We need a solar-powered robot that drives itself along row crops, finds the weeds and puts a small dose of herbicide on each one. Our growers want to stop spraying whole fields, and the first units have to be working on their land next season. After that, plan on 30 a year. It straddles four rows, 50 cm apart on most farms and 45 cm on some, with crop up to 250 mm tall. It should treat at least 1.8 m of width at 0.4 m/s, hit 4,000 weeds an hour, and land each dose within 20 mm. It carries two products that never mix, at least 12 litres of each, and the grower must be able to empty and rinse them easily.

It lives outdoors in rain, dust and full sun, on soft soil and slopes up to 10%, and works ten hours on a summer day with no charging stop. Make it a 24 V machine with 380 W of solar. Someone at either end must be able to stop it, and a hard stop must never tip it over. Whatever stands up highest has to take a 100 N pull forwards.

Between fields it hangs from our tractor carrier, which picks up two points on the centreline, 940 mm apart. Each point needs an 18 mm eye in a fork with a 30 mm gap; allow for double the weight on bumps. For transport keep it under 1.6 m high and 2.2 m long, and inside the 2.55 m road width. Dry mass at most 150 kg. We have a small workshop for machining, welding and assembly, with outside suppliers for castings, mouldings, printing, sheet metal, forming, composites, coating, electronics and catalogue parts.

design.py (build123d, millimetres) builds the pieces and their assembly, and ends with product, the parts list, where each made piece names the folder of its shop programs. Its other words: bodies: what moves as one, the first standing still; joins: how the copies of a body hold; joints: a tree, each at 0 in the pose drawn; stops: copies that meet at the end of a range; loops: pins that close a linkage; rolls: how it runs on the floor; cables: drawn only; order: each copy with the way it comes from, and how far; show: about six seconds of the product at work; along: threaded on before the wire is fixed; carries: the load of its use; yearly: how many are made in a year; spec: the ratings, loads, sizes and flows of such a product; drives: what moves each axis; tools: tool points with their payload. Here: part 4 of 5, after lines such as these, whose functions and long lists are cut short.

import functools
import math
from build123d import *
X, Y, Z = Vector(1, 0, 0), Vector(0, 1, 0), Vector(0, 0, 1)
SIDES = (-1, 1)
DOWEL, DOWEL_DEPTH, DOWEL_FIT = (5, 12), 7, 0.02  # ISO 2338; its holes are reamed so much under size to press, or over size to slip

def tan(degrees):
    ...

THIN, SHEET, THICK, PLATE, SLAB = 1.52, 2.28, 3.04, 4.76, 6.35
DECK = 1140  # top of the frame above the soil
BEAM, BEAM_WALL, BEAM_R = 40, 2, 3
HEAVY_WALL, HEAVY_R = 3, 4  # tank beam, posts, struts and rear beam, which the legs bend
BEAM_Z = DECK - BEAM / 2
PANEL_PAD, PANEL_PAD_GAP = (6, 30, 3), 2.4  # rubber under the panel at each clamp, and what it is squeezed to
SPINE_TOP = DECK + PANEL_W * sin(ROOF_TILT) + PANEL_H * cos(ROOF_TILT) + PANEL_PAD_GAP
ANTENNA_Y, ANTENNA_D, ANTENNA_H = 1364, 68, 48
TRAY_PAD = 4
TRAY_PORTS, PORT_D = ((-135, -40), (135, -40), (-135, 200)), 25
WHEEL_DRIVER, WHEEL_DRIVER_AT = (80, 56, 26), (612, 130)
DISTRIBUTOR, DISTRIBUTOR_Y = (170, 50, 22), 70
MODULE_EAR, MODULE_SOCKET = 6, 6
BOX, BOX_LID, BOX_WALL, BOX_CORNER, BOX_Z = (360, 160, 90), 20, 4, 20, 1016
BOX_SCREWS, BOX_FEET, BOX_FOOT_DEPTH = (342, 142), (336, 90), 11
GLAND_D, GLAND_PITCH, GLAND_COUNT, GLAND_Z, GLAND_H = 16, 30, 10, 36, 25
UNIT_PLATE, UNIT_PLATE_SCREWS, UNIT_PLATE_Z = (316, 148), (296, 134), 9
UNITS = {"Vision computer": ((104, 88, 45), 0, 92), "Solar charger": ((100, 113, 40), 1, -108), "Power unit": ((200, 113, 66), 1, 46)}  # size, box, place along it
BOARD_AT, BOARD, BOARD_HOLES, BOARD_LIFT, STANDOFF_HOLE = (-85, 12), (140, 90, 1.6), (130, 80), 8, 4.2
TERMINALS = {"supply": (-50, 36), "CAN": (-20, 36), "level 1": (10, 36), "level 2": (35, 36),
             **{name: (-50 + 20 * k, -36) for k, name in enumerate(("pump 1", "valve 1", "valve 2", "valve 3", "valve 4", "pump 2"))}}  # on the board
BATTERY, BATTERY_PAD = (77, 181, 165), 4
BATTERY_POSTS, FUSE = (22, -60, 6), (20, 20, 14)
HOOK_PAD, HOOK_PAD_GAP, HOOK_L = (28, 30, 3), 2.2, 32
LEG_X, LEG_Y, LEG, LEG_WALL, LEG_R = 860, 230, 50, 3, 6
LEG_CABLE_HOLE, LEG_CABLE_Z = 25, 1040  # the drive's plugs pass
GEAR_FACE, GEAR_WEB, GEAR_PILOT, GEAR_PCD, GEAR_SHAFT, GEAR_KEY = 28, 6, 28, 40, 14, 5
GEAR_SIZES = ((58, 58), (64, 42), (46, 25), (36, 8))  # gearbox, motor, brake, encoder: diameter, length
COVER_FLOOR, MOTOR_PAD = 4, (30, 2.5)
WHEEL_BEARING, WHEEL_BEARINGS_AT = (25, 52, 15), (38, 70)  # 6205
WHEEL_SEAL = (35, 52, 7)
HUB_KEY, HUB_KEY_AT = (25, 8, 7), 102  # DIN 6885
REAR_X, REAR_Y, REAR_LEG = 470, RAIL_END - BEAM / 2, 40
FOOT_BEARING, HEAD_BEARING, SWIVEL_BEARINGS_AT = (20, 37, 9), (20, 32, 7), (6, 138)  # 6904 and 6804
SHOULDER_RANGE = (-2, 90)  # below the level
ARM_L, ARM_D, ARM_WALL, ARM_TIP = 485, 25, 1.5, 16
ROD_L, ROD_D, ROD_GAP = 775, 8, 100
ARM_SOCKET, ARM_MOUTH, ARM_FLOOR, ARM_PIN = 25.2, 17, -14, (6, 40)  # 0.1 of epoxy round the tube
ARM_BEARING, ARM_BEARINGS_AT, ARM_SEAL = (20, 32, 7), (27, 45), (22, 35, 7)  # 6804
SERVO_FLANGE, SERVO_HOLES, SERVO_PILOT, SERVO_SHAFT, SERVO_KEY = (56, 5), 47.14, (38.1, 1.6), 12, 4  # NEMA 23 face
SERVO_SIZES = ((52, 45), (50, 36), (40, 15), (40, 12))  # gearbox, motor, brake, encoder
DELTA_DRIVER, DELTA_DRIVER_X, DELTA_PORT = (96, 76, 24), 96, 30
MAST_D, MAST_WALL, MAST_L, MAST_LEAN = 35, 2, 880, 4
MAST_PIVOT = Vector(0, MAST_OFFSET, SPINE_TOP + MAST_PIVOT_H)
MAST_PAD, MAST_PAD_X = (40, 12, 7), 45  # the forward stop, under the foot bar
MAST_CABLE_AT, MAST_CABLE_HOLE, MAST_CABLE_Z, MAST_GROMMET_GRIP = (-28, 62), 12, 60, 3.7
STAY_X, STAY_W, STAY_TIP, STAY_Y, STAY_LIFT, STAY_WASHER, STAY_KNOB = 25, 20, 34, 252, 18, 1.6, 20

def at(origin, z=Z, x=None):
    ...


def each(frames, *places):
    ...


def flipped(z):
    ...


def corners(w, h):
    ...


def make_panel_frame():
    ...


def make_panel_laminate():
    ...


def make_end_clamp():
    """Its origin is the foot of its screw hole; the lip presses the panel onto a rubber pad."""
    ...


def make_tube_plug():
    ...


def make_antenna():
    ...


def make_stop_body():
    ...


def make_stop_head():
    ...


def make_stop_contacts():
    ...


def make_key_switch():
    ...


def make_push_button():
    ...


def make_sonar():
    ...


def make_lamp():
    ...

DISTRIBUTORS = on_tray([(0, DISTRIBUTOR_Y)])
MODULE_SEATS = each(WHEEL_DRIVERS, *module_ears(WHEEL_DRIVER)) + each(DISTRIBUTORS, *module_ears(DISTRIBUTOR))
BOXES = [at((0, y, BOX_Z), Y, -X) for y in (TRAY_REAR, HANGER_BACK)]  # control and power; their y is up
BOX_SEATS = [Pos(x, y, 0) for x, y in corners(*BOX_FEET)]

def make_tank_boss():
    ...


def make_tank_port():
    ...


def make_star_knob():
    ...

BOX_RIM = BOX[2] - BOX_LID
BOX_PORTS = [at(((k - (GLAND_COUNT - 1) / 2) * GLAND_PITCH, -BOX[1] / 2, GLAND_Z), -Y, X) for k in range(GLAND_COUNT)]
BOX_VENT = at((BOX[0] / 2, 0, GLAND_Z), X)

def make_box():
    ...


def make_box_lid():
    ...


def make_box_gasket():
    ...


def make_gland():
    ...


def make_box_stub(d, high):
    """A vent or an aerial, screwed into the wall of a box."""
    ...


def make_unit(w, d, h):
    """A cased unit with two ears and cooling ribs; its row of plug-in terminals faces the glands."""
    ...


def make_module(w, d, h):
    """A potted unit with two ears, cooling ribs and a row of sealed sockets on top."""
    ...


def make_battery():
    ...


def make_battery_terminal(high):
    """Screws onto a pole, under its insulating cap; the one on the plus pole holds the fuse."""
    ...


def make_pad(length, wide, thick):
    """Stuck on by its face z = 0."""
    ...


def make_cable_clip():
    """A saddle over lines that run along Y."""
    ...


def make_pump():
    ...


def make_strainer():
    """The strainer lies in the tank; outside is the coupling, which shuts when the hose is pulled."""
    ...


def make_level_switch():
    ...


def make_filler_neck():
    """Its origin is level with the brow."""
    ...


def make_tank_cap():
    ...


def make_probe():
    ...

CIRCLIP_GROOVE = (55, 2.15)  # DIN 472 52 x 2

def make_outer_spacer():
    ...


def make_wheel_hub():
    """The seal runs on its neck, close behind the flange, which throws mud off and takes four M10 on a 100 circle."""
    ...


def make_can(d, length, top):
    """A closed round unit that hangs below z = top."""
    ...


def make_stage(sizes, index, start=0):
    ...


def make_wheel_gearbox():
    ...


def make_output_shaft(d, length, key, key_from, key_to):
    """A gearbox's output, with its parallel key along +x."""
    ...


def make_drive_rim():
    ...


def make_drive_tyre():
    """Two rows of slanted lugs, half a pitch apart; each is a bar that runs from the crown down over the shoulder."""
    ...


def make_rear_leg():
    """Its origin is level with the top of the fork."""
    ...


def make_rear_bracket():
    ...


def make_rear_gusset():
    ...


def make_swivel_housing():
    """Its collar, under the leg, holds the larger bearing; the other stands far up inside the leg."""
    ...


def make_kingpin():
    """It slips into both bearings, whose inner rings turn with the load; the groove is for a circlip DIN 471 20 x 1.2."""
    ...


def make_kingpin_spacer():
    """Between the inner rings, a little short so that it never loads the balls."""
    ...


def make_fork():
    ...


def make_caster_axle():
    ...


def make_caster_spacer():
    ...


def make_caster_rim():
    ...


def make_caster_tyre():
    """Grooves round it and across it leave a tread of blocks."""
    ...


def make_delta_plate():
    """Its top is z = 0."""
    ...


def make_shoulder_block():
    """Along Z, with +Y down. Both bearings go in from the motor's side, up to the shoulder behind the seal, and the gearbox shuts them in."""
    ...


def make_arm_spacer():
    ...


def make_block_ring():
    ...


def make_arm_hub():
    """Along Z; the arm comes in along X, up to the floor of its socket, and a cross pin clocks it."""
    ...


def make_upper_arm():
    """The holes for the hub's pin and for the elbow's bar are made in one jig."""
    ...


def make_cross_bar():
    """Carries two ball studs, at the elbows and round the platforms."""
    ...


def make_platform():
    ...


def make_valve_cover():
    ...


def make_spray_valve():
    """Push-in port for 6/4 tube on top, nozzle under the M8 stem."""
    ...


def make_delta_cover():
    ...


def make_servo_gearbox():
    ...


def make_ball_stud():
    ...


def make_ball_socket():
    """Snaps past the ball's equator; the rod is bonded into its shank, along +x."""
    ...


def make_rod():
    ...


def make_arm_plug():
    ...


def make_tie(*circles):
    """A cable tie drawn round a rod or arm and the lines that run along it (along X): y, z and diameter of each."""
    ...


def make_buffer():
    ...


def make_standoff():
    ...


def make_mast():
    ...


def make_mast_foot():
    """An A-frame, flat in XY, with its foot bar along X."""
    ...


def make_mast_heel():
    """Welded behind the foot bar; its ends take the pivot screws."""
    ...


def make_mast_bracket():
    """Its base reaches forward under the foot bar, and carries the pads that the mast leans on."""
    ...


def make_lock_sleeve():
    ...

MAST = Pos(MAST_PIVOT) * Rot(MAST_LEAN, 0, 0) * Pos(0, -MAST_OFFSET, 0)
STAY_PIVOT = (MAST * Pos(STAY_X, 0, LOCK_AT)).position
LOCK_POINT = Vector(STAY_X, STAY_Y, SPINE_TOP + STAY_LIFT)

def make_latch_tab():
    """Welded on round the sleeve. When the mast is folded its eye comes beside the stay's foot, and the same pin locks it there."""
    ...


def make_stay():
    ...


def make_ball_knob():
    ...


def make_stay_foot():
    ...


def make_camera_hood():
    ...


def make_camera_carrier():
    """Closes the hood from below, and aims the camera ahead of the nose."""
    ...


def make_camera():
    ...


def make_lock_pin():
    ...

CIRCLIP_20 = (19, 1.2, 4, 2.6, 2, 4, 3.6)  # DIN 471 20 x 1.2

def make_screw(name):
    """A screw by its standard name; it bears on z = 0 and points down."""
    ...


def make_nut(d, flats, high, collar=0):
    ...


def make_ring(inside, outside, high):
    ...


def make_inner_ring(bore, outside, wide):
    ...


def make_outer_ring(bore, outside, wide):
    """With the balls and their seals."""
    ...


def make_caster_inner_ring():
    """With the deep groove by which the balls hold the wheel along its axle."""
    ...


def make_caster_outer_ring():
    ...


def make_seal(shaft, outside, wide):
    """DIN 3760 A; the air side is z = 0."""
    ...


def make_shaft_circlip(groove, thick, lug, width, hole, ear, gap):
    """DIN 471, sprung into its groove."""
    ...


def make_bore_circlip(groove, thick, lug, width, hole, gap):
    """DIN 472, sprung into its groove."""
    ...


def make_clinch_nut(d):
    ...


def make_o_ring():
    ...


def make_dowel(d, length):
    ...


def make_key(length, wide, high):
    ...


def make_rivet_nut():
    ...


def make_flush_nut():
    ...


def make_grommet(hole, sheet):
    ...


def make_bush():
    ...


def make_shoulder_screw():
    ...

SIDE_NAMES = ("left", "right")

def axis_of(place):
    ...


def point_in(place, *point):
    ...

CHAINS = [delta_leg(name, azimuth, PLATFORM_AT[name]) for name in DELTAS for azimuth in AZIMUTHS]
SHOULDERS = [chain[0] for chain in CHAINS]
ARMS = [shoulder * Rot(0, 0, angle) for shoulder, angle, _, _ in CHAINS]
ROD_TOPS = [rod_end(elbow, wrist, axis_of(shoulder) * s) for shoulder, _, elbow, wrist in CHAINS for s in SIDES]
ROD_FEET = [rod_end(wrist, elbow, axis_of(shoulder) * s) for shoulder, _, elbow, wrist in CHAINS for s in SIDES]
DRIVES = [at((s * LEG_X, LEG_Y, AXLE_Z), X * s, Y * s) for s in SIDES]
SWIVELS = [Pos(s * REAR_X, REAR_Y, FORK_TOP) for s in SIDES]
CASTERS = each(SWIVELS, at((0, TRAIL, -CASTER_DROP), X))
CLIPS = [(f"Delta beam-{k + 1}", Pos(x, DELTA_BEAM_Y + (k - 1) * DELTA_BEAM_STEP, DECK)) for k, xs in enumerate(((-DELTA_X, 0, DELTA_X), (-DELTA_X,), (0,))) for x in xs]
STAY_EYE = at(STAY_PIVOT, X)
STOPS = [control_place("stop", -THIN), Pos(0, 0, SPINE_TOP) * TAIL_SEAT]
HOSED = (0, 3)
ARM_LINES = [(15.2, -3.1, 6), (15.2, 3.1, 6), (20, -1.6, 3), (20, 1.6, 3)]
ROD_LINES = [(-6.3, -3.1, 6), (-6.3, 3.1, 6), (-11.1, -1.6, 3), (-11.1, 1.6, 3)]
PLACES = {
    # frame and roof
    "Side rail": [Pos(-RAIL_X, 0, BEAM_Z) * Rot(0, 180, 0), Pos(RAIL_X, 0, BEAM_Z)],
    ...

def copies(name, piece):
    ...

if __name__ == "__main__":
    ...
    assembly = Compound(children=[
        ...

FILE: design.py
        *copies("Outer spacer", make_outer_spacer()),  # Outer spacer
        *copies("Wheel hub", make_wheel_hub()),  # Wheel hub
        *copies("Rear leg", make_rear_leg()),  # Rear leg
        *copies("Rear bracket", make_rear_bracket()),  # Rear bracket
        *copies("Rear gusset", make_rear_gusset()),  # Rear gusset
        *copies("Swivel housing", make_swivel_housing()),  # Swivel housing
        *copies("Kingpin", make_kingpin()),  # Kingpin
        *copies("Kingpin spacer", make_kingpin_spacer()),  # Kingpin spacer
        *copies("Fork", make_fork()),  # Fork
        *copies("Caster axle", make_caster_axle()),  # Caster axle
        *copies("Caster spacer", make_caster_spacer()),  # Caster spacer
        *copies("Delta plate", make_delta_plate()),  # Delta plate
        *copies("Shoulder block", make_shoulder_block()),  # Shoulder block
        *copies("Block ring", make_block_ring()),  # Block ring
        *copies("Arm hub", make_arm_hub()),  # Arm hub
        *copies("Arm spacer", make_arm_spacer()),  # Arm spacer
        *copies("Upper arm", make_upper_arm()),  # Upper arm
        *copies("Cross bar", make_cross_bar()),  # Cross bar
        *copies("Platform", make_platform()),  # Platform
        *copies("Valve cover", make_valve_cover()),  # Valve cover
        *copies("Delta cover", make_delta_cover()),  # Delta cover
        *copies("Mast", make_mast()),  # Mast
        *copies("Mast foot", make_mast_foot()),  # Mast foot
        *copies("Mast heel", make_mast_heel()),  # Mast heel
        *copies("Latch tab", make_latch_tab()),  # Latch tab
        *copies("Mast bracket", make_mast_bracket()),  # Mast bracket
        *copies("Lock sleeve", make_lock_sleeve()),  # Lock sleeve
        *copies("Stay", make_stay()),  # Stay
        *copies("Stay foot", make_stay_foot()),  # Stay foot
        *copies("Camera hood", make_camera_hood()),  # Camera hood
        *copies("Camera carrier", make_camera_carrier()),  # Camera carrier
        *copies("Tube plug", make_tube_plug()),  # Tube plug
        *copies("Cheek screw", make_screw("ISO7380 M5x16")),  # Cheek screw
        *copies("Flush nut", make_flush_nut()),  # Flush nut
        *copies("Cable clip", make_cable_clip()),  # Cable clip
        *copies("Panel pad", make_pad(*PANEL_PAD)),  # Panel pad
        *copies("Spine nut", make_clinch_nut(5)),  # Spine nut
        *copies("Rivet nut", make_rivet_nut()),  # Rivet nut
        *copies("End clamp", make_end_clamp()),  # End clamp
        *copies("Clamp screw", make_screw("ISO4762 M6x16")),  # Clamp screw
        *copies("Panel frame", make_panel_frame()),  # Panel frame
        *copies("Panel laminate", make_panel_laminate()),  # Panel laminate
        *copies("Spine screw", make_screw("ISO7380 M5x8")),  # Spine screw
        *copies("Lug screw", make_screw("ISO10642 M6x30")),  # Lug screw
        *copies("Antenna", make_antenna()),  # Antenna
        *copies("Antenna nut", make_nut(12, 17, 4)),  # Antenna nut
        *copies("Nose screw", make_screw("ISO7380-2 M5x16")),  # Nose screw
        *copies("Chin screw", make_screw("ISO7380-2 M5x10")),  # Chin screw
        *copies("Chin nut", make_clinch_nut(5)),  # Chin nut
        *copies("Hatch screw", make_screw("ISO7380 M5x10")),  # Hatch screw
        *copies("Stop body", make_stop_body()),  # Stop body
        *copies("Stop head", make_stop_head()),  # Stop head
        *copies("Stop contacts", make_stop_contacts()),  # Stop contacts
        *copies("Stop nut", make_nut(22, 26, 6)),  # Stop nut
        *copies("Key switch", make_key_switch()),  # Key switch
        *copies("Key switch nut", make_nut(19, 22, 3)),  # Key switch nut
        *copies("Push button", make_push_button()),  # Push button
        *copies("Button nut", make_nut(12, 14, 2.5)),  # Button nut
        *copies("Sonar", make_sonar()),  # Sonar
        *copies("Sonar nut", make_nut(18, 24, 4)),  # Sonar nut
        *copies("Lamp", make_lamp()),  # Lamp
        *copies("Filler neck", make_filler_neck()),  # Filler neck
        *copies("Tank cap", make_tank_cap()),  # Tank cap
        *copies("Tank boss", make_tank_boss()),  # Tank boss
        *copies("Tank port", make_tank_port()),  # Tank port
        *copies("Tank knob", make_star_knob()),  # Tank knob
        *copies("Tray screw", make_screw("ISO7380-2 M5x16")),  # Tray screw
        *copies("Tray nut", make_clinch_nut(4)),  # Tray nut
        *copies("Guide screw", make_screw("ISO7380 M4x6")),  # Guide screw
        *copies("Hanger screw", make_screw("ISO7380-2 M5x16")),  # Hanger screw
        *copies("Hook pad", make_pad(*HOOK_PAD)),  # Hook pad
        *copies("Strainer", make_strainer()),  # Strainer

        *copies("Level switch", make_level_switch()),  # Level switch
        *copies("Battery", make_battery()),  # Battery
        *copies("Battery terminal", make_battery_terminal(10)),  # Battery terminal
        *copies("Battery fuse", make_battery_terminal(FUSE[2])),  # Battery fuse
        *copies("Battery pad", make_can(20, 4, 0)),  # Battery pad
        *copies("Strap screw", make_screw("ISO7380 M4x8")),  # Strap screw
        *copies("Strap nut", make_clinch_nut(4)),  # Strap nut
        *copies("Pump", make_pump()),  # Pump
        *copies("Pump screw", make_screw("ISO7380 M4x8")),  # Pump screw
        *copies("Tray grommet", make_grommet(PORT_D, SHEET)),  # Tray grommet
        *copies("Box", make_box()),  # Box
        *copies("Box lid", make_box_lid()),  # Box lid
        *copies("Box gasket", make_box_gasket()),  # Box gasket
        *copies("Box screw", make_screw("ISO7380 M6x12")),  # Box screw
        *copies("Lid screw", make_screw("ISO7380 M6x30")),  # Lid screw
        *copies("Plate screw", make_screw("ISO7380 M4x8")),  # Plate screw
        *copies("Gland", make_gland()),  # Gland
        *copies("Box vent", make_box_stub(16, 10)),  # Box vent
        *copies("Aerial", make_box_stub(12, 60)),  # Aerial
        *copies("Unit nut", make_clinch_nut(4)),  # Unit nut
        *copies("Unit screw", make_screw("ISO7380 M4x6")),  # Unit screw
        *copies("Board standoff", make_ring(3, STANDOFF_HOLE, BOARD_LIFT)),  # Board standoff
        *copies("Board screw", make_screw("ISO4762 M3x6")),  # Board screw
        *copies("Vision computer", make_unit(*UNITS["Vision computer"][0])),  # Vision computer
        *copies("Wheel driver", make_module(*WHEEL_DRIVER)),  # Wheel driver
        *copies("Distributor", make_module(*DISTRIBUTOR)),  # Distributor
        *copies("Solar charger", make_unit(*UNITS["Solar charger"][0])),  # Solar charger
        *copies("Power unit", make_unit(*UNITS["Power unit"][0])),  # Power unit
        *copies("Module screw", make_screw("ISO7380 M4x6")),  # Module screw
        *copies("Probe", make_probe()),  # Probe
        *copies("Probe nut", make_clinch_nut(6)),  # Probe nut
        *copies("Tray pad", make_ring(5.5, 18, TRAY_PAD)),  # Tray pad
        *copies("Leg grommet", make_grommet(LEG_CABLE_HOLE, LEG_WALL)),  # Leg grommet
        *copies("Leg sleeve", make_ring(8.4, 12, LEG - LEG_WALL)),  # Leg sleeve
        *copies("Beam sleeve", make_ring(8.4, 12, LEG - BEAM_WALL)),  # Beam sleeve
        *copies("Rear sleeve", make_ring(8.4, 12, REAR_LEG - BEAM_WALL)),  # Rear sleeve
        *copies("Rear beam sleeve", make_ring(8.4, 12, BEAM - HEAVY_WALL)),  # Rear beam sleeve
        *copies("Front bolt", make_screw("ISO4762 M8x65")),  # Front bolt
        *copies("Toe bolt", make_screw("ISO4762 M8x20")),  # Toe bolt
        *copies("Rear bolt", make_screw("ISO4762 M8x60")),  # Rear bolt
        *copies("Bracket nut", make_nut(8, 13, 6.8, 2.4)),  # Bracket nut
        *copies("Wheel gearbox", make_wheel_gearbox()),  # Wheel gearbox
        *copies("Wheel output", make_output_shaft(GEAR_SHAFT, 36, GEAR_KEY, 8, 33)),  # Wheel output
        *copies("Wheel motor", make_stage(GEAR_SIZES, 1)),  # Wheel motor
        *copies("Wheel brake", make_stage(GEAR_SIZES, 2)),  # Wheel brake
        *copies("Wheel encoder", make_stage(GEAR_SIZES, 3)),  # Wheel encoder
        *copies("Gearbox screw", make_screw("ISO4762 M5x8")),  # Gearbox screw
        *copies("Motor pad", make_can(*MOTOR_PAD, 0)),  # Motor pad
        *copies("Wheel bearing inner", make_inner_ring(*WHEEL_BEARING)),  # Wheel bearing inner
        *copies("Wheel bearing outer", make_outer_ring(*WHEEL_BEARING)),  # Wheel bearing outer
        *copies("Housing circlip", make_bore_circlip(CIRCLIP_GROOVE[0], 2, 6.7, 4.7, 2.5, 7.6)),  # Housing circlip
        *copies("Wheel seal", make_seal(*WHEEL_SEAL)),  # Wheel seal
        *copies("O-ring", make_o_ring()),  # O-ring
        *copies("Hub key", make_key(*HUB_KEY)),  # Hub key
        *copies("Hub washer", make_ring(8.4, 36, 3)),  # Hub washer
        *copies("Hub screw", make_screw("ISO4762 M8x20")),  # Hub screw
        *copies("Drive rim", make_drive_rim()),  # Drive rim
        *copies("Drive tyre", make_drive_tyre()),  # Drive tyre
        *copies("Wheel bolt", make_screw("ISO4017 M10x16")),  # Wheel bolt
        *copies("Swivel screw", make_screw("ISO7380 M6x8")),  # Swivel screw
        *copies("Swivel bearing inner", make_inner_ring(*HEAD_BEARING)),  # Swivel bearing inner
        *copies("Swivel bearing outer", make_outer_ring(*HEAD_BEARING)),  # Swivel bearing outer
        *copies("Foot bearing inner", make_inner_ring(*FOOT_BEARING)),  # Foot bearing inner
        *copies("Foot bearing outer", make_outer_ring(*FOOT_BEARING)),  # Foot bearing outer
        *copies("Kingpin circlip", make_shaft_circlip(*CIRCLIP_20)),  # Kingpin circlip
        *copies("Caster rim", make_caster_rim()),  # Caster rim
        *copies("Caster tyre", make_caster_tyre()),  # Caster tyre
        *copies("Caster bearing inner", make_caster_inner_ring()),  # Caster bearing inner
        *copies("Caster bearing outer", make_caster_outer_ring()),  # Caster bearing outer
        *copies("Axle screw", make_screw("ISO4762 M8x20")),  # Axle screw
        *copies("Delta screw", make_screw("ISO4762 M6x8")),  # Delta screw
        *copies("Delta driver", make_module(*DELTA_DRIVER)),  # Delta driver
        *copies("Delta grommet", make_grommet(DELTA_PORT, SLAB)),  # Delta grommet
        *copies("Block screw", make_screw("ISO10642 M6x16")),  # Block screw
        *copies("Block dowel", make_dowel(*DOWEL)),  # Block dowel
        *copies("Arm pin", make_dowel(*ARM_PIN)),  # Arm pin
        *copies("Buffer", make_buffer()),  # Buffer
        *copies("Cover standoff", make_standoff()),  # Cover standoff
        *copies("Cover screw", make_screw("ISO7380 M5x10")),  # Cover screw
        *copies("Arm bearing inner", make_inner_ring(*ARM_BEARING)),  # Arm bearing inner
        *copies("Arm bearing outer", make_outer_ring(*ARM_BEARING)),  # Arm bearing outer
        *copies("Arm seal", make_seal(*ARM_SEAL)),  # Arm seal
        *copies("Servo gearbox", make_servo_gearbox()),  # Servo gearbox
        *copies("Servo motor", make_stage(SERVO_SIZES, 1, SERVO_FLANGE[1])),  # Servo motor
        *copies("Servo brake", make_stage(SERVO_SIZES, 2, SERVO_FLANGE[1])),  # Servo brake
        *copies("Servo encoder", make_stage(SERVO_SIZES, 3, SERVO_FLANGE[1])),  # Servo encoder
        *copies("Servo output", make_output_shaft(SERVO_SHAFT, 25, SERVO_KEY, 7, 23)),  # Servo output
        *copies("Servo screw", make_screw("ISO4762 M4x14")),  # Servo screw
        *copies("Arm circlip", make_shaft_circlip(*CIRCLIP_20)),  # Arm circlip
        *copies("Arm plug", make_arm_plug()),  # Arm plug
        *copies("Ball stud", make_ball_stud()),  # Ball stud
        *copies("Ball socket", make_ball_socket()),  # Ball socket
        *copies("Rod tie", make_tie((0, 0, ROD_D), *ROD_LINES)),  # Rod tie
        *copies("Arm tie", make_tie((0, 0, ARM_D), *ARM_LINES)),  # Arm tie
        *copies("Rod", make_rod()),  # Rod
        *copies("Spray valve", make_spray_valve()),  # Spray valve
        *copies("Valve nut", make_nut(8, 13, 4)),  # Valve nut
        *copies("Valve cover screw", make_screw("ISO4762 M4x70")),  # Valve cover screw
        *copies("Mast bolt", make_screw("ISO7380 M6x20")),  # Mast bolt
        *copies("Stay nut", make_nut(8, 13, 6.8, 2.4)),  # Stay nut
        *copies("Mast bush", make_bush()),  # Mast bush
        *copies("Mast grommet", make_grommet(MAST_CABLE_HOLE, MAST_GROMMET_GRIP)),  # Mast grommet
        *copies("Mast pivot", make_shoulder_screw()),  # Mast pivot
        *copies("Lock pin", make_lock_pin()),  # Lock pin
        *copies("Stay washer", make_ring(8.4, 16, STAY_WASHER)),  # Stay washer
        *copies("Stay screw", make_screw("ISO7380 M8x65")),  # Stay screw
        *copies("Stay knob", make_ball_knob()),  # Stay knob
        *copies("Stay stop", make_dowel(*DOWEL)),  # Stay stop
        *copies("Mast pad", make_pad(*MAST_PAD)),  # Mast pad
        *copies("Camera", make_camera()),  # Camera
        *copies("Head screw", make_screw("TAPPING 3.5x13")),  # Head screw
    ])

# ---------------------------------------------------------------- the product

NAVY, NAVY_PAINT, GREEN, LIME = "#232c4e plastic", "#232c4e paint", "#1ee61e paint", "#96f01e paint"
PANEL = "framed solar panel 36 V 190 W, 1400 x 940 x 30, with junction box"
STOP = "latching emergency stop for a 22 mm hole, red mushroom 40 mm, two forced-opening contacts, IP66"
WHEEL_DRIVE = "brushless gear motor, flat torque type, 24 V 180 W, 0.55 N m, with planetary gearbox 100:1, spring-applied brake 0.5 N m, encoder and leads with plugs, IP67"
SERVO = "brushless servo gear motor 24 V 100 W, 0.25 N m, with planetary gearbox 25:1, spring-applied brake 0.25 N m and multi-turn absolute encoder, IP65"
ENCLOSURE = "die-cast enclosure 360 x 160 x 90 with lid and silicone gasket, IP66, tapped to order"
FOOT_BEARING_NAME = "sealed ball bearing 6904-2RS, 20 x 37 x 9"
CASTER_BEARING_NAME = "sealed ball bearing 6004-2RS, 20 x 42 x 12"
BALL_JOINT = "angle ball joint, 12 mm ball, M5 stud, snap-on socket for 8 mm tube"


def listed(vector):
    return [round(v, 5) for v in vector]


def thread(male, d, pitch, start, end, x=0, y=0):
    return {"male": male, "d": d, "pitch": pitch, "from": [x, y, start], "to": [x, y, end]}


def made(folder, material, finish):
    return {"folder": folder, "material": material, "finish": finish}


def bought(name, material, finish, grams, *threads):
    return {"bought": name, "material": material, "finish": finish, "grams": grams, **({"threads": list(threads)} if threads else {})}


def screw(name):
    return {"bought": name, "finish": "stainless steel"}


def flanged_screw(length):
    return bought(f"flanged button head screw ISO 7380-2 M5 x {length}", "stainless steel 304", "stainless steel", round(1.4 + 0.15 * length, 1), thread(True, 5, 0.8, 0, -length))


def tapped(d, pitch, depth, *mouths):
    return [{"male": False, "d": d, "pitch": pitch, "from": listed(mouth.position), "to": listed(point_in(mouth, 0, 0, -depth))} for mouth in mouths]


BOX_THREADS = (tapped(GLAND_D, 1.5, BOX_WALL, *BOX_PORTS, BOX_VENT) + tapped(6, 1, BOX_FOOT_DEPTH, *each(BOX_SEATS, flipped(0)))
               + tapped(6, 1, 14, *[Pos(x, y, BOX_RIM) for x, y in corners(*BOX_SCREWS)]) + tapped(4, 0.7, 7, *[Pos(x, y, UNIT_PLATE_Z) for x, y in corners(*UNIT_PLATE_SCREWS)]))
BATTERY_THREADS = [thread(False, 5, 0.8, BATTERY[2] + BATTERY_POSTS[2], BATTERY[2] + BATTERY_POSTS[2] - 10, s * BATTERY_POSTS[0], BATTERY_POSTS[1]) for s in SIDES]


def panel_nut(d, pitch, flats, high):
    return bought(f"panel nut M{d} x {pitch}", "brass C360", "nickel", round(0.0085 * high * (0.866 * flats**2 - 0.785 * d**2), 1), thread(False, d, pitch, 0, high))


def circlip(name, grams):
    return bought(name, "spring steel", "blackened spring steel", grams)


SHAFT_CIRCLIP = circlip("shaft circlip DIN 471 20 x 1.2, groove 19 x 1.3", 1.3)


def tie(grams):
    return {**bought(f"UV-proof cable tie 3.6 wide, {70 * (grams - 1)} long", "PA6", "black plastic", grams / 8), "flexible": True}


def sleeve(length):
    return bought(f"spacer sleeve 8.4 x 12 x {length}", "aluminium 6061-T6", "aluminium", round(0.156 * length, 1))


def stick_on(size, material, grams):
    return bought(f"self-adhesive {material} pad {' x '.join(map(str, size))}", material, "black rubber", grams)


def grommet(hole, sheet, grams=3):
    return {**bought(f"rubber grommet for a {hole} mm hole, {sheet:.1f} mm panel", "rubber EPDM", "black rubber", grams), "flexible": True}


def named(piece, *numbers):
    """The names of those copies, counted from 0, or of all."""
    return [f"{piece}-{k + 1}" for k in numbers or range(len(PLACES[piece]))]


def share(piece, k, parts):
    """The copies that belong to assembly k of so many like ones."""
    count = len(PLACES[piece]) // parts
    return named(piece, *range(k * count, (k + 1) * count))


def shares(k, parts, *pieces):
    return [copy for piece in pieces for copy in share(piece, k, parts)]


def place_of(copy):
    piece, _, number = copy.rpartition("-")
    return PLACES[piece][int(number) - 1]


def put(copies, way, travel):
    return [{"put": list(copies), "from": listed(way), "travel": travel}]


def fit(copies, travel=30, sign=1):
    """Copies that go in along their own z; those that come from the same side share a step."""
    ways = {}
    for copy in copies:
        ways.setdefault(tuple(round(v, 5) + 0.0 for v in axis_of(place_of(copy)) * sign), []).append(copy)
    return [step for way, names in ways.items() for step in put(names, way, travel)]


def reach_in(copies, *moves):
    """Copies that come round a corner: the moves from their place outward."""
    return [{"put": list(copies), "path": [listed(move) for move in moves]}]


def group(name, *steps):
    """Built aside: the first copy is laid down, the others follow."""
    return [{"group": name, "steps": [{"put": steps[0]}, *[step for some in steps[1:] for step in some]]}]


def pairs(first, second, how):
    """Joins each copy of the first piece to the copy of the second that it belongs to."""
    many, few = named(first), named(second)
    return [[copy, few[k * len(few) // len(many)], how] for k, copy in enumerate(many)]


def hinge(name, on, moves, place, **more):
    return {"name": name, "type": "hinge", "on": on, "moves": moves, "at": listed(place.position), "axis": listed(axis_of(place)), **more}


ARM_NAMES = [f"{side} arm {k + 1}" for side in SIDE_NAMES for k in range(3)]
SHOULDER_NAMES = [f"{side} shoulder {k + 1}" for side in SIDE_NAMES for k in range(3)]
ROD_NAMES = [f"{arm} rod {letter}" for arm in ARM_NAMES for letter in "ab"]
STAY_SWING = round((LOCK_POINT - STAY_PIVOT).get_angle(axis_of(MAST)), 1)
MAST_FOLD = 90 + MAST_LEAN
STOP_NAMES = ("stop button", "rear stop button")

bodies = {"frame": ["Leg beam-1"], "stay": named("Stay") + named("Stay knob"), "lock pin": named("Lock pin"), **{name: named("Stop head", k) for k, name in enumerate(STOP_NAMES)},
          "mast": ["Mast grommet-2", *shares(0, 1, "Mast", "Mast foot", "Mast heel", "Mast pivot", "Lock sleeve", "Latch tab", "Stay stop", "Stay washer", "Stay screw", "Stay nut",
                                             "Camera hood", "Camera carrier", "Camera", "Head screw")]}
joints = [
    # The pin is kept in by its sprung ball, which is not drawn
    {"name": "lock pin", "type": "slide", "on": "frame", "moves": "lock pin", "at": listed(PLACES["Lock pin"][0].position), "axis": [1, 0, 0], "range": [0, 30], "loose": True},
    # With the pin out the mast leans on its pads. It is folded to the rear by hand, and pinned there by its latch tab.
    hinge("mast fold", "frame", "mast", at(MAST_PIVOT, -X), range=[0, MAST_FOLD], after={"stay": STAY_SWING}, holds_by="hand"),
    hinge("stay", "mast", "stay", STAY_EYE, range=[0, STAY_SWING], holds_by=["Stay washer-1", "Stay-1"]),
    *[{"name": name, "type": "slide", "on": "frame", "moves": name, "at": listed(stop.position), "axis": listed(-axis_of(stop)), "range": [0, 5], "holds_by": named("Stop head", k) + named("Stop body", k)}
      for k, (name, stop) in enumerate(zip(STOP_NAMES, STOPS))],
]
loops, drives = [], []
for k, side in enumerate(SIDE_NAMES):
    bodies[f"{side} wheel"] = shares(k, 2, "Wheel axle", "Wheel output", "Wheel bearing inner", "Inner spacer", "Hub key", "Wheel hub", "Hub washer", "Hub screw", "Drive rim", "Drive tyre", "Wheel bolt")
    bodies[f"{side} fork"] = shares(k, 2, "Fork", "Kingpin", "Kingpin spacer", "Foot bearing inner", "Swivel bearing inner", "Kingpin circlip", "Caster axle", "Caster spacer", "Caster bearing inner", "Axle screw")
    bodies[f"{side} caster wheel"] = shares(k, 2, "Caster rim", "Caster tyre", "Caster bearing outer")
    bodies[f"{side} platform"] = shares(k, 2, "Platform", "Spray valve", "Valve nut", "Valve cover", "Valve cover screw") + share("Cross bar", k + 2, 4) + share("Ball stud", k + 2, 4)
    joints += [hinge(f"{side} wheel", "frame", f"{side} wheel", at(DRIVES[k].position, X)), hinge(f"{side} swivel", "frame", f"{side} fork", SWIVELS[k]),
               hinge(f"{side} caster wheel", f"{side} fork", f"{side} caster wheel", CASTERS[k])]
    # 0.55 N m x 100 x 0.75 = 41 N m; 3100 rpm / 100 = 186 degrees a second, 0.67 m/s
    drives.append({"joint": f"{side} wheel", "by": shares(k, 2, "Wheel gearbox", "Wheel output"), "rated": 40, "peak": 70, "speed": 180, "brake": True})
for k, arm in enumerate(ARM_NAMES):
    bodies[arm] = shares(k, 6, "Arm hub", "Upper arm", "Arm pin", "Arm bearing inner", "Arm spacer", "Arm circlip", "Servo output", "Arm plug") + share("Cross bar", k, 12) + share("Ball stud", k, 12)
    joints.append(hinge(SHOULDER_NAMES[k], "frame", arm, SHOULDERS[k], range=[round(end - CHAINS[k][1], 1) for end in SHOULDER_RANGE]))
    # 0.25 N m x 25 x 0.85 = 5.3 N m; 500 to either side of the delta's centre takes 11 to 76 degrees, and leans the rods by 40 of their 45.
    # Without current the brake holds 0.25 x 25 = 6 N m, against 2 N m of weight with hoses and payload.
    # The range is that of one arm; the controller moves the three together, within the balls' lean and clear of legs, tyres and boxes
    drives.append({"joint": SHOULDER_NAMES[k], "by": shares(k, 6, "Servo gearbox", "Servo output"), "rated": 5, "peak": 15, "speed": 200, "brake": True})
for k, rod in enumerate(ROD_NAMES):
    side, top, foot = SIDE_NAMES[k // 6], ROD_TOPS[k], ROD_FEET[k]
    bodies[rod] = named("Rod", k) + named("Ball socket", k, k + 12)
    joints.append({"name": f"{rod} elbow", "type": "ball", "on": ARM_NAMES[k // 2], "moves": rod, "at": listed(top.position), "axis": listed(top.x_axis.direction)})
    if k % 6:
        loops.append({"between": [rod, f"{side} platform"], "type": "ball", "at": listed(foot.position), "axis": listed(axis_of(foot))})
    else:
        joints.append({"name": f"{side} wrist", "type": "ball", "on": rod, "moves": f"{side} platform", "at": listed(foot.position), "axis": listed(foot.x_axis.direction)})
for n, k in enumerate(HOSED):
    bodies[ARM_NAMES[k]] += share("Arm tie", n, 2)
    bodies[ROD_NAMES[2 * k]] += share("Rod tie", n, 2)

CROSS_BEAMS = ["Front beam-1", "Leg beam-1", *named("Delta beam"), "Rear beam-1"]
joins = [
    # TIG welds
    *[[rail, beam, "weld"] for rail in named("Side rail") for beam in CROSS_BEAMS], *[[post, beam, "weld"] for post in named("Post") for beam in ("Front beam-1", "Tank beam-1")],
    *pairs("Strut", "Tank beam", "weld"), *pairs("Strut", "Post", "weld"), *pairs("Strut", "Leg beam", "weld"), *pairs("Toe bar", "Tank beam", "weld"),
    *[[long, beam, "weld"] for long in ("Spine-1", *named("Ledge")) for beam in CROSS_BEAMS], *pairs("Spine bar", "Spine", "weld"),
    *pairs("Front leg", "Drive housing", "weld"), *pairs("Kingpin", "Fork", "weld"),
    *[[f"{a}-1", f"{b}-1", "weld"] for a, b in (("Mast", "Mast foot"), ("Mast heel", "Mast foot"), ("Lock sleeve", "Mast"), ("Latch tab", "Mast"), ("Latch tab", "Lock sleeve"))],
    *[[bar, arm, "weld"] for bar, arm in zip(named("Cross bar"), named("Upper arm"))], *[[bar, f"Platform-{k // 3 + 1}", "weld"] for k, bar in enumerate(share("Cross bar", 1, 2))],
    # spin welds
    *[join for fitting in ("Filler neck", "Tank port", "Tank boss") for join in pairs(fitting, "Tank", "weld")],
    # epoxy
    *pairs("Upper arm", "Arm hub", "glue"), *pairs("Arm plug", "Upper arm", "glue"), *[[socket, f"Rod-{k % 12 + 1}", "glue"] for k, socket in enumerate(named("Ball socket"))], ["Camera-1", "Camera carrier-1", "glue"],
    # adhesive backs
    *pairs("Lamp", "Nose centre", "glue"), *pairs("Battery pad", "Hanger", "glue"), *pairs("Motor pad", "Motor cover", "glue"), *pairs("Mast pad", "Mast bracket", "glue"),
    *pairs("Hook pad", "Battery strap", "glue"), *pairs("Panel pad", "Panel frame", "glue"), *[[clip, under, "glue"] for clip, (under, _) in zip(named("Cable clip"), CLIPS)],
    # the panels: bonded into their frames with silicone, and clamped to the roof
    *pairs("Panel laminate", "Panel frame", "glue"), *pairs("End clamp", "Panel frame", "clamp"),
    # cable ties
    *[[copy, f"Upper arm-{k + 1}", "tie"] for n, k in enumerate(HOSED) for copy in share("Arm tie", n, 2)], *[[copy, f"Rod-{2 * k + 1}", "tie"] for n, k in enumerate(HOSED) for copy in share("Rod tie", n, 2)],
    # bearings and lip seals; the seals' rubber rims and lips are drawn as they sit
    *pairs("Wheel bearing inner", "Wheel axle", "press"), *pairs("Wheel bearing outer", "Drive housing", "press"), *pairs("Wheel seal", "Drive housing", "press"),
    *pairs("Foot bearing outer", "Swivel housing", "press"), *pairs("Swivel bearing outer", "Swivel housing", "press"), *pairs("Caster bearing outer", "Caster rim", "press"),
    *pairs("Arm bearing inner", "Arm hub", "press"), *pairs("Arm bearing outer", "Shoulder block", "press"), *pairs("Arm seal", "Shoulder block", "press"),
    # dowels
    *pairs("Block dowel", "Shoulder block", "press"), *pairs("Arm pin", "Arm hub", "press"), *pairs("Stay stop", "Latch tab", "press"),
    # The tyres are levered over the rims' flanges, and their inner tubes, which are not drawn, blow the beads tight
    *pairs("Drive tyre", "Drive rim", "press"), *pairs("Caster tyre", "Caster rim", "press"),
    # The plugs' lamellae, the clinched collars and the bulges of the rivet nuts are not drawn
    *pairs("Tube plug", "Side rail", "press"), *[join for nut in ("Probe nut", "Chin nut", "Tray nut") for join in pairs(nut, "Tray", "press")], *pairs("Strap nut", "Hanger", "press"), *pairs("Spine nut", "Spine", "press"),
    *[[post, "Unit plate-1", "press"] for post in named("Board standoff")], *[[nut, f"Unit plate-{box + 1}", "press"] for k, (_, box, _) in enumerate(UNITS.values()) for nut in share("Unit nut", k, len(UNITS))],
    *pairs("Rivet nut", "Side rail", "crimp"),
    *[[nut, beam, "crimp"] for nut, beam in zip(named("Flush nut"), named("Side rail", 0, 0, 1, 1) + ["Front beam-1"] * 8 + ["Tank beam-1"] * 4 + ["Leg beam-1"] * 4 + ["Rear beam-1"] * 4)],
    # bushes and circlips
    *pairs("Mast bush", "Mast bracket", "press"),
    *pairs("Housing circlip", "Drive housing", "snap"), *pairs("Kingpin circlip", "Kingpin", "snap"), *pairs("Arm circlip", "Arm hub", "snap"),
]

# Screws, studs and posts in metal threads are set with medium thread locker; those through ASA, which it would crack, have a nylon patch instead.
# Each weldment is finished and coated before anything is fitted to it. Cables and hoses are drawn in as their ways close, and the boxes' lids go on last
order = [
    *group("spine", named("Spine"), put(named("Spine bar"), -Z, 50)),
    {"put": ["Leg beam-1"]}, *put(["Side rail-1"], -X, 30), *put(["Side rail-2"], X, 30), *put(["Front beam-1"], -Y, 30), *put([*named("Delta beam"), "Rear beam-1"], Z, 50),
    *put(named("Post"), -Z, 30), *put(["Tank beam-1"], -Z, 30), *put(named("Strut"), (Y - Z).normalized(), 30), *put(named("Toe bar"), Y, 30), *put(["@spine"], Z, 30), *put(named("Ledge"), Z, 60),
    *fit(named("Rivet nut") + named("Flush nut") + named("Spine nut"), 15), *fit(named("Tube plug")), *put(["Cheek-1"], -X, 20), *put(["Cheek-2"], X, 20), *fit(named("Cheek screw")),
    *fit(named("Beam sleeve") + named("Rear beam sleeve"), 55, -1), *reach_in(named("Cable clip"), Z * 10, Y * 60, Z * -200), *fit(named("Antenna")), *reach_in(named("Antenna nut"), Z * -200),
    *fit(shares(1, 2, "Stop body", "Stop head"), 30), *reach_in(named("Stop nut", 1), axis_of(STOPS[1]) * -12, Y * -55, Z * -200), *reach_in(named("Stop contacts", 1), Y * -62, Z * -200),
]
for k, side in enumerate(SIDE_NAMES):
    own, out = functools.partial(shares, k, 2), X * SIDES[k]
    near, far = zip(own("Wheel bearing inner"), own("Wheel bearing outer"))
    front_nuts, rear_nuts = named("Bracket nut")[: len(PLACES["Front bolt"])], named("Bracket nut")[len(PLACES["Front bolt"]) :]
    order += group(f"{side} axle", own("Wheel axle"), put(near, out, 90), put(own("Inner spacer", "Outer spacer"), out, 70), put(far, out, 60), fit(own("Hub key"), 12))
    order += group(f"{side} gear motor", own("Wheel gearbox", "Wheel output", "Wheel motor", "Wheel brake", "Wheel encoder"), fit(own("Gearbox screw")))
    order += group(f"{side} motor cover", own("Motor cover"), fit(own("Motor pad"), 80, -1))
    order += group(f"{side} drive wheel", own("Drive rim"), put(own("Drive tyre"), out, 120))
    order += group(f"{side} drive leg", own("Drive housing"), put(own("Front leg"), Z, 30), fit(own("Leg grommet"), 10), fit(own("Leg sleeve"), 55, -1), put([f"@{side} axle"], out, 70),
                   put(own("Housing circlip"), out, 50), put(own("Wheel seal"), out, 50), put(own("Wheel hub"), out, 50), fit(own("Hub washer")), fit(own("Hub screw")), put([f"@{side} gear motor"], -out, 120),
                   put(own("O-ring"), -out, 80), put([f"@{side} motor cover"], -out, 80), put([f"{side.title()} bracket-1"], out, 400), fit(share("Front bolt", k, 4), 70), fit(front_nuts[2 * k : 2 * k + 2]))
    order += put([f"@{side} drive leg"], Y, 300) + fit(share("Front bolt", k + 2, 4), 70) + fit(own("Toe bolt") + front_nuts[2 * k + 4 : 2 * k + 6])
    order += put([f"@{side} drive wheel"], out, 120) + fit(own("Wheel bolt"), 60)
    order += group(f"{side} caster wheel", own("Caster rim"), put(own("Caster tyre"), X, 120),
                   *[put([inner, outer], X * s, 40) for inner, outer, s in zip(own("Caster bearing inner"), own("Caster bearing outer"), SIDES)], put(own("Caster axle"), X, 130), fit(own("Caster spacer"), 40))
    order += group(f"{side} swivel", own("Swivel housing"), put(own("Foot bearing inner", "Foot bearing outer"), -Z, 20), fit(own("Kingpin spacer"), 135), put(own("Swivel bearing inner", "Swivel bearing outer"), Z, 20))
    order += group(f"{side} caster leg", own("Fork"), put(own("Kingpin"), Z, 20), put([f"@{side} swivel"], Z, 160), put(own("Kingpin circlip"), Z, 10), put(own("Rear leg"), Z, 140), fit(own("Swivel screw")), fit(own("Rear sleeve"), 45, -1),
                   put(own("Rear bracket"), Y * SIDES[k], 50), put(own("Rear gusset"), Y * -SIDES[k], 10), fit(share("Rear bolt", k, 4), 70), fit(rear_nuts[3 * k : 3 * k + 3]), put([f"@{side} caster wheel"], -Z, 250), fit(own("Axle screw")))
    order += put([f"@{side} caster leg"], -Z, 50) + fit(share("Rear bolt", k + 2, 4), 70) + fit(rear_nuts[3 * k + 6 : 3 * k + 9])
for k, name in enumerate(SHOULDER_NAMES):
    own, way = functools.partial(shares, k, 6), axis_of(SHOULDERS[k])
    near, far = zip(own("Arm bearing inner"), own("Arm bearing outer"))
    order += group(ARM_NAMES[k], own("Upper arm"), put(share("Cross bar", k, 12), way, 60), fit(own("Arm plug")), put(own("Arm hub"), -ARMS[k].x_axis.direction, 50), fit(own("Arm pin"), 45))
    order += group(name, own("Shoulder block"), fit(own("Block dowel"), 15), put(near, way, 40), put(own("Arm seal"), -way, 20), put([f"@{ARM_NAMES[k]}"], -way, 40), put(own("Arm spacer"), way, 30), put(far, way, 20),
                   put(own("Arm circlip", "Block ring"), way, 15), put(own("Servo gearbox", "Servo motor", "Servo brake", "Servo encoder", "Servo output"), way, 40), fit(own("Servo screw"), 20))
for k, side in enumerate(SIDE_NAMES):
    own = functools.partial(shares, k, 2)
    order += group(f"{side} delta base", own("Delta plate"), fit(own("Delta grommet")), fit(own("Buffer", "Cover standoff")),
                   *[put([f"@{SHOULDER_NAMES[3 * k + j]}"], -Z, 60) + fit(named("Block screw", 6 * k + j, 6 * k + 3 + j)) for j in range(3)],
                   fit(own("Delta driver")), fit(named("Module screw", len(MODULE_SEATS) + 2 * k, len(MODULE_SEATS) + 2 * k + 1)), put(own("Delta cover"), -Z, 100), fit(own("Cover screw")))
    order += put([f"@{side} delta base"], -Z, 50) + fit(own("Delta screw"), 50)
    order += group(f"{side} platform", own("Platform"), put(share("Cross bar", k + 2, 4), Z, 20), fit(own("Spray valve"), 40), fit(own("Valve nut")), fit(own("Valve cover"), 80), fit(own("Valve cover screw"), 80))
    for j in range(6 * k, 6 * k + 6):
        way, out = ROD_TOPS[j].x_axis.direction, axis_of(place_of(f"Ball stud-{j + 1}"))
        order += group(ROD_NAMES[j], named("Rod", j), put(named("Ball socket", j) + named("Ball stud", j), -way, 30), put(named("Ball socket", j + 12) + named("Ball stud", j + 12), way, 30))
        order += put([f"@{ROD_NAMES[j]}"], out, 10) + (put([f"@{side} platform"], -out, 10) if j % 6 == 0 else [])
for k, side in enumerate(SIDE_NAMES):
    own = functools.partial(shares, k, 2)
    order += [step for j in (2 * k, 2 * k + 1) for step in group(f"battery strap {j + 1}", named("Battery strap", j), fit(named("Hook pad", j), 10))]
    order += group(f"{side} panel", own("Panel frame", "Panel laminate"), fit(own("Panel pad"), 10))
    order += group(f"{side} tank", own("Tank"), fit(own("Tank boss", "Tank port", "Filler neck"), 15), fit(own("Strainer", "Level switch"), 70), put(own("Hatch"), -Y, 100), fit(own("Hatch screw")), fit(own("Tank cap")))
    order += group(f"{side} wing", [f"{side.title()} wing-1"], fit(named("Sonar", 2 * k + 1)), fit(named("Sonar nut", 2 * k + 1), 22))
order += [
    *group("control plate", named("Unit plate", 0), fit(named("Board standoff"), 15, -1), fit(named("Unit nut", 0, 1), 10), fit(named("Controller board") + named("Vision computer")), fit(named("Board screw") + named("Unit screw", 0, 1))),
    *group("power plate", named("Unit plate", 1), fit(named("Unit nut", 2, 3, 4, 5), 10), fit(named("Solar charger") + named("Power unit")), fit(named("Unit screw", 2, 3, 4, 5))),
    *group("control box", named("Box", 0), put(["@control plate"], Y, 70), fit(share("Plate screw", 0, 2), 70), fit(named("Gland")[: GLAND_COUNT - 1] + named("Aerial") + named("Box vent", 0), 15)),
    *group("power box", named("Box", 1), put(["@power plate"], Y, 70), fit(share("Plate screw", 1, 2), 70), fit(named("Gland")[GLAND_COUNT - 1 :] + named("Box vent", 1), 15)),
    *group("power pack", named("Hanger"), fit(named("Strap nut"), 10), fit(named("Battery pad"), 10, -1), put(["@power box"], Y, 30), fit(share("Box screw", 1, 2)), put(named("Battery"), -Y, 110),
           fit(named("Battery terminal") + named("Battery fuse")), put([f"@battery strap {j + 1}" for j in range(4)], Z, 200), fit(named("Strap screw"))),
    *put(["@power pack"], -Z, 80), *reach_in(named("Hanger screw"), Y * -130, Z * -300),
    *group("bay", named("Tray"), fit(named("Tray grommet")), fit(named("Probe nut") + named("Chin nut") + named("Tray nut"), 10), fit(named("Tank guide") + named("Wheel driver") + named("Distributor") + named("Pump"), 60),
           fit(named("Module screw", *range(len(MODULE_SEATS))) + named("Guide screw") + named("Pump screw"))),
    *put(["@bay"], -Y, 340), *put(named("Tray pad"), -Y, 30), *reach_in(share("Tray screw", 0, 2), Z * 60, Y * -200), *fit(share("Tray screw", 1, 2)), *put(named("Probe"), -Z, 20),
    *put(["@control box"], Y, 40), *reach_in(share("Box screw", 0, 2), Y * -30, Z * 20, Y * -400),
    *group("nose centre", named("Nose centre"), fit(named("Control plate")), fit(shares(0, 2, "Stop body", "Stop head"), 30), fit(named("Stop nut", 0)), fit(named("Stop contacts", 0), 20, -1),
           fit(named("Key switch") + named("Push button"), 40), fit(named("Key switch nut") + named("Button nut")), fit(named("Sonar", 0, 2) + named("Lamp")), fit(named("Sonar nut", 0, 2), 22)),
    *put(["@nose centre", "@left wing", "@right wing"], -Y, 170), *fit(named("Nose screw") + named("Chin screw")),
    *fit(named("Lifting lug") + named("Mast bracket") + named("Stay foot")), *fit(named("Lug screw") + named("Mast bolt"), 40), *fit(named("Mast pad"), 15),
    *put(["@left panel", "@right panel"], Z, 60), *fit(named("End clamp") + named("Panel tab")), *fit(named("Clamp screw") + named("Spine screw")),
    *group("camera", named("Camera carrier"), fit(named("Camera"), 40)),
    *group("mast", named("Mast foot"), put(named("Mast heel"), MAST.y_axis.direction, 20), put(named("Mast"), axis_of(MAST), 170), fit(named("Lock sleeve"), 50), fit(named("Latch tab"), 15), fit(named("Stay stop"), 15),
           fit(named("Mast grommet", 1), 8), put(named("Camera hood"), axis_of(MAST), 80), put(["@camera"], -axis_of(MAST), 80), fit(named("Head screw"))),
    *fit(named("Mast bush") + named("Mast grommet", 0), 15), *put(["@mast"], Z, 50), *fit(named("Mast pivot")),
    *fit(named("Stay washer", 0), 10), *put(named("Stay"), Z, 40), *fit(named("Stay washer", 1) + named("Stay knob"), 10), *fit(named("Stay screw"), 70), *fit(named("Stay nut")), *fit(named("Lock pin")),
    *put(["@left tank", "@right tank"], -Y, 450), *reach_in(named("Tank knob"), Y * 25, Z * -250), *fit(named("Box gasket") + named("Box lid"), 25), *fit(named("Lid screw"), 35),
    {"put": named("Arm tie") + named("Rod tie"), "in_place": "tied"},
]


def fixed(*points):
    return [("frame", Vector(p)) for p in points]


def carried(body, place, *points):
    return [(body, point_in(place, *p)) for p in points]


def cable(d, stations, finish="black rubber", radius=0):
    """Straight runs between the stations, with bends of three diameters' radius or more."""
    points = [p for _, p in stations]
    runs = [b - a for a, b in zip(points, points[1:])]
    room = [run.length * (0.95 if k in (0, len(runs) - 1) else 0.49) for k, run in enumerate(runs)]
    ways = [run.normalized() for run in runs]
    through = [(stations[0][0], points[0], ways[0])]
    for k, (body, corner) in enumerate(stations[1:-1]):
        lead = min(max(radius, 3.2 * d) * tan(ways[k].get_angle(ways[k + 1]) / 2), room[k], room[k + 1])
        through += [(body, corner - ways[k] * lead, ways[k]), (body, corner + ways[k + 1] * lead, ways[k + 1])] if lead > 0.5 else [(body, corner, ways[k])]
    through.append((stations[-1][0], points[-1], ways[-1]))
    return {"d": d, "finish": finish, "through": [[body, listed(p), listed(way)] for body, p, way in through]}


def socket(place, size, along):
    """A place in the row of sockets on top of a potted module."""
    return point_in(place, along, 0, size[2] + MODULE_SOCKET)


def down_to(end, z):
    return [(end.X, end.Y, z), end]


def in_box(box, *points):
    return [point_in(BOXES[box], *p) for p in points]


def on_board(name, z):
    """From the height z in the control box down into one of the board's sockets."""
    x, y = (a + b for a, b in zip(BOARD_AT, TERMINALS[name]))
    return in_box(0, (x, y, z), (x, y, UNIT_PLATE_Z + BOARD_LIFT + BOARD[2]))


def up_gland(box, port, z, end, twin=0):
    """From a drip loop at the height z up through a gland, to a unit's terminals or a socket of the board. Twin leads share a gland with a two-hole seal."""
    x = BOX_PORTS[port].position.X + 1.6 * twin
    mouth = point_in(BOXES[box], x, 0, GLAND_Z)
    if end in UNITS:
        (w, d, _), _, middle = UNITS[end]
        plug = max(x, middle - w / 2 + 3)
        inside = in_box(box, *[(x, 6 - BOX[1] / 2 + BOX_WALL, GLAND_Z)] * (plug != x), (plug, -d / 2 - 1, GLAND_Z))
    else:
        inside = in_box(box, (x, BOARD_AT[1] + TERMINALS[end][1] - 40, GLAND_Z)) + on_board(end, GLAND_Z)
    return [(mouth.X, mouth.Y, z), *inside]


def duct_lane(port):
    return -0.7 * BOX_PORTS[port].position.X


def to_power_box(port, end="Power unit"):
    """Out of the spine, down in front of the batteries, and back under them."""
    way = up_gland(1, port, LOOP_ZS[1], end)
    return [(duct_lane(port), DROP_Y, DUCT_Z), (way[0][0], DROP_Y, LOOP_ZS[1]), *way]


def to_computer(port, x, y):
    """From x, y under the spine round the left end of the control box, which leaves its lid free."""
    way, side = up_gland(0, port, LOOP_ZS[1], "Vision computer"), -BOX[0] / 2 - 28
    return [(x, y, BETWEEN_BEAMS_Z), (side, y, BETWEEN_BEAMS_Z), (side, y, LOOP_ZS[1]), (way[0][0], y, LOOP_ZS[1]), *way]


def to_distributor(along, z):
    return down_to(socket(DISTRIBUTORS[0], DISTRIBUTOR, along), z)


DUCT_Z, ON_BEAMS_Z, BETWEEN_BEAMS_Z = DECK + 14, DECK + 4, BEAM_Z  # levels at which lines run under the roof
LOOP_ZS, DROP_Y, UNDER_TRAY_Z = (894, 880), 1295, 932  # drip loops of thin and of thick cables; where they come down to the power box
HOSES = ("#2fd0c0 plastic", "white plastic")  # 6/4 tube, one colour for each tank

# Electrics
# PV, 36 V 10.5 A: both panels -> solar charger in the power box (2 x 4 mm2 each).
# BUS, 25.6 V, 43 A with every drive at its rating: two batteries in series, each with a 40 A fuse on its plus pole (6 mm2 leads), and the charger
#   -> power unit, which fuses every branch.
# LOGIC, 24 V 3 A, on with the key switch, by the trunk to the control box: vision computer (camera, on its 12 V port; aerial for LTE and WLAN, under the box),
#   smart antenna, and the distributor behind the nose (four sonars, probe, two lamps, key and buttons).
# DRIVE, 24 V 40 A, through the contactor. The two contacts of both stop buttons are wired in series to the safety relay, those in front through
#   distributor and trunk. It has the drivers ramp down at once, 0.2 g at the wheels, and opens the contactor 0.5 s later; reset and start close it again:
#   two wheel drivers, 25 A peak each: motor cable (3 x 1.5 mm2, FEP) and brake and encoder cable down each front leg, plugged at the driver;
#   two delta drivers, 3 x 15 A peak, by a trunk with CAN: a hybrid cable for motor, brake and absolute encoder to each servo;
#   controller board, 2 A, by the trunk: two pumps, four spray valves (shut without current), two level switches.
#   Without current all eight brakes hold.
# CAN joins computer, board and smart antenna and, by the power unit, the wheel and delta drivers.
cables = [
    cable(6, fixed(*in_box(1, (-95, 30, 51), (-95, 30, 72), (-54, 30, 72))), "red rubber"),
    cable(5, fixed(*in_box(0, (40, 36, 48), (-20, 36, 48)), *on_board("supply", 48))),
    cable(3, fixed(*in_box(0, (40, 28, 42), (-20, 28, 42)), *on_board("CAN", 42))),
    cable(3, fixed(*in_box(0, (15, 8 - BOX[1] / 2, GLAND_Z), (15, -30, GLAND_Z), (40, -30, GLAND_Z)))),
    cable(9, fixed(*to_power_box(7)[::-1], (duct_lane(7), 424, DUCT_Z), *to_computer(6, duct_lane(7), 354))),
    cable(5, fixed((0, ANTENNA_Y, SPINE_TOP - 14), (0, ANTENNA_Y, ON_BEAMS_Z), (0, 400, ON_BEAMS_Z), *to_computer(8, 0, 338))),
    cable(5, fixed(point_in(STOPS[1], 19, 0, -39), point_in(STOPS[1], duct_lane(2), 0, -39), *to_power_box(2))),
    cable(8, fixed(*to_distributor(-75, 1030)[::-1], (*TRAY_PORTS[2], 1030), (*TRAY_PORTS[2], LOOP_ZS[1]), *up_gland(0, 9, LOOP_ZS[1], "Vision computer"))),
    cable(3, fixed(*down_to(point_in(PLACES["Probe"][0], 0, 0, 10), 1000)[::-1], *to_distributor(-10, 1000))),
]
poles = [PLACES[name][k].position + Z * 5 for name, k in (("Battery terminal", 0), ("Battery fuse", 0), ("Battery terminal", 1), ("Battery fuse", 1))]
cables.append(cable(6, fixed(poles[1] + X * FUSE[0] / 2, poles[2] - X * FUSE[0] / 2), "red rubber"))
for pole, port, colour in ((poles[0], 6, "black rubber"), (poles[3], 5, "red rubber")):
    way = up_gland(1, port, LOOP_ZS[1], "Power unit")
    cables.append(cable(6, fixed(pole - Y * FUSE[1] / 2, (pole.X, DROP_Y + 17, pole.Z), (way[0][0], DROP_Y + 17, LOOP_ZS[1]), *way), colour))
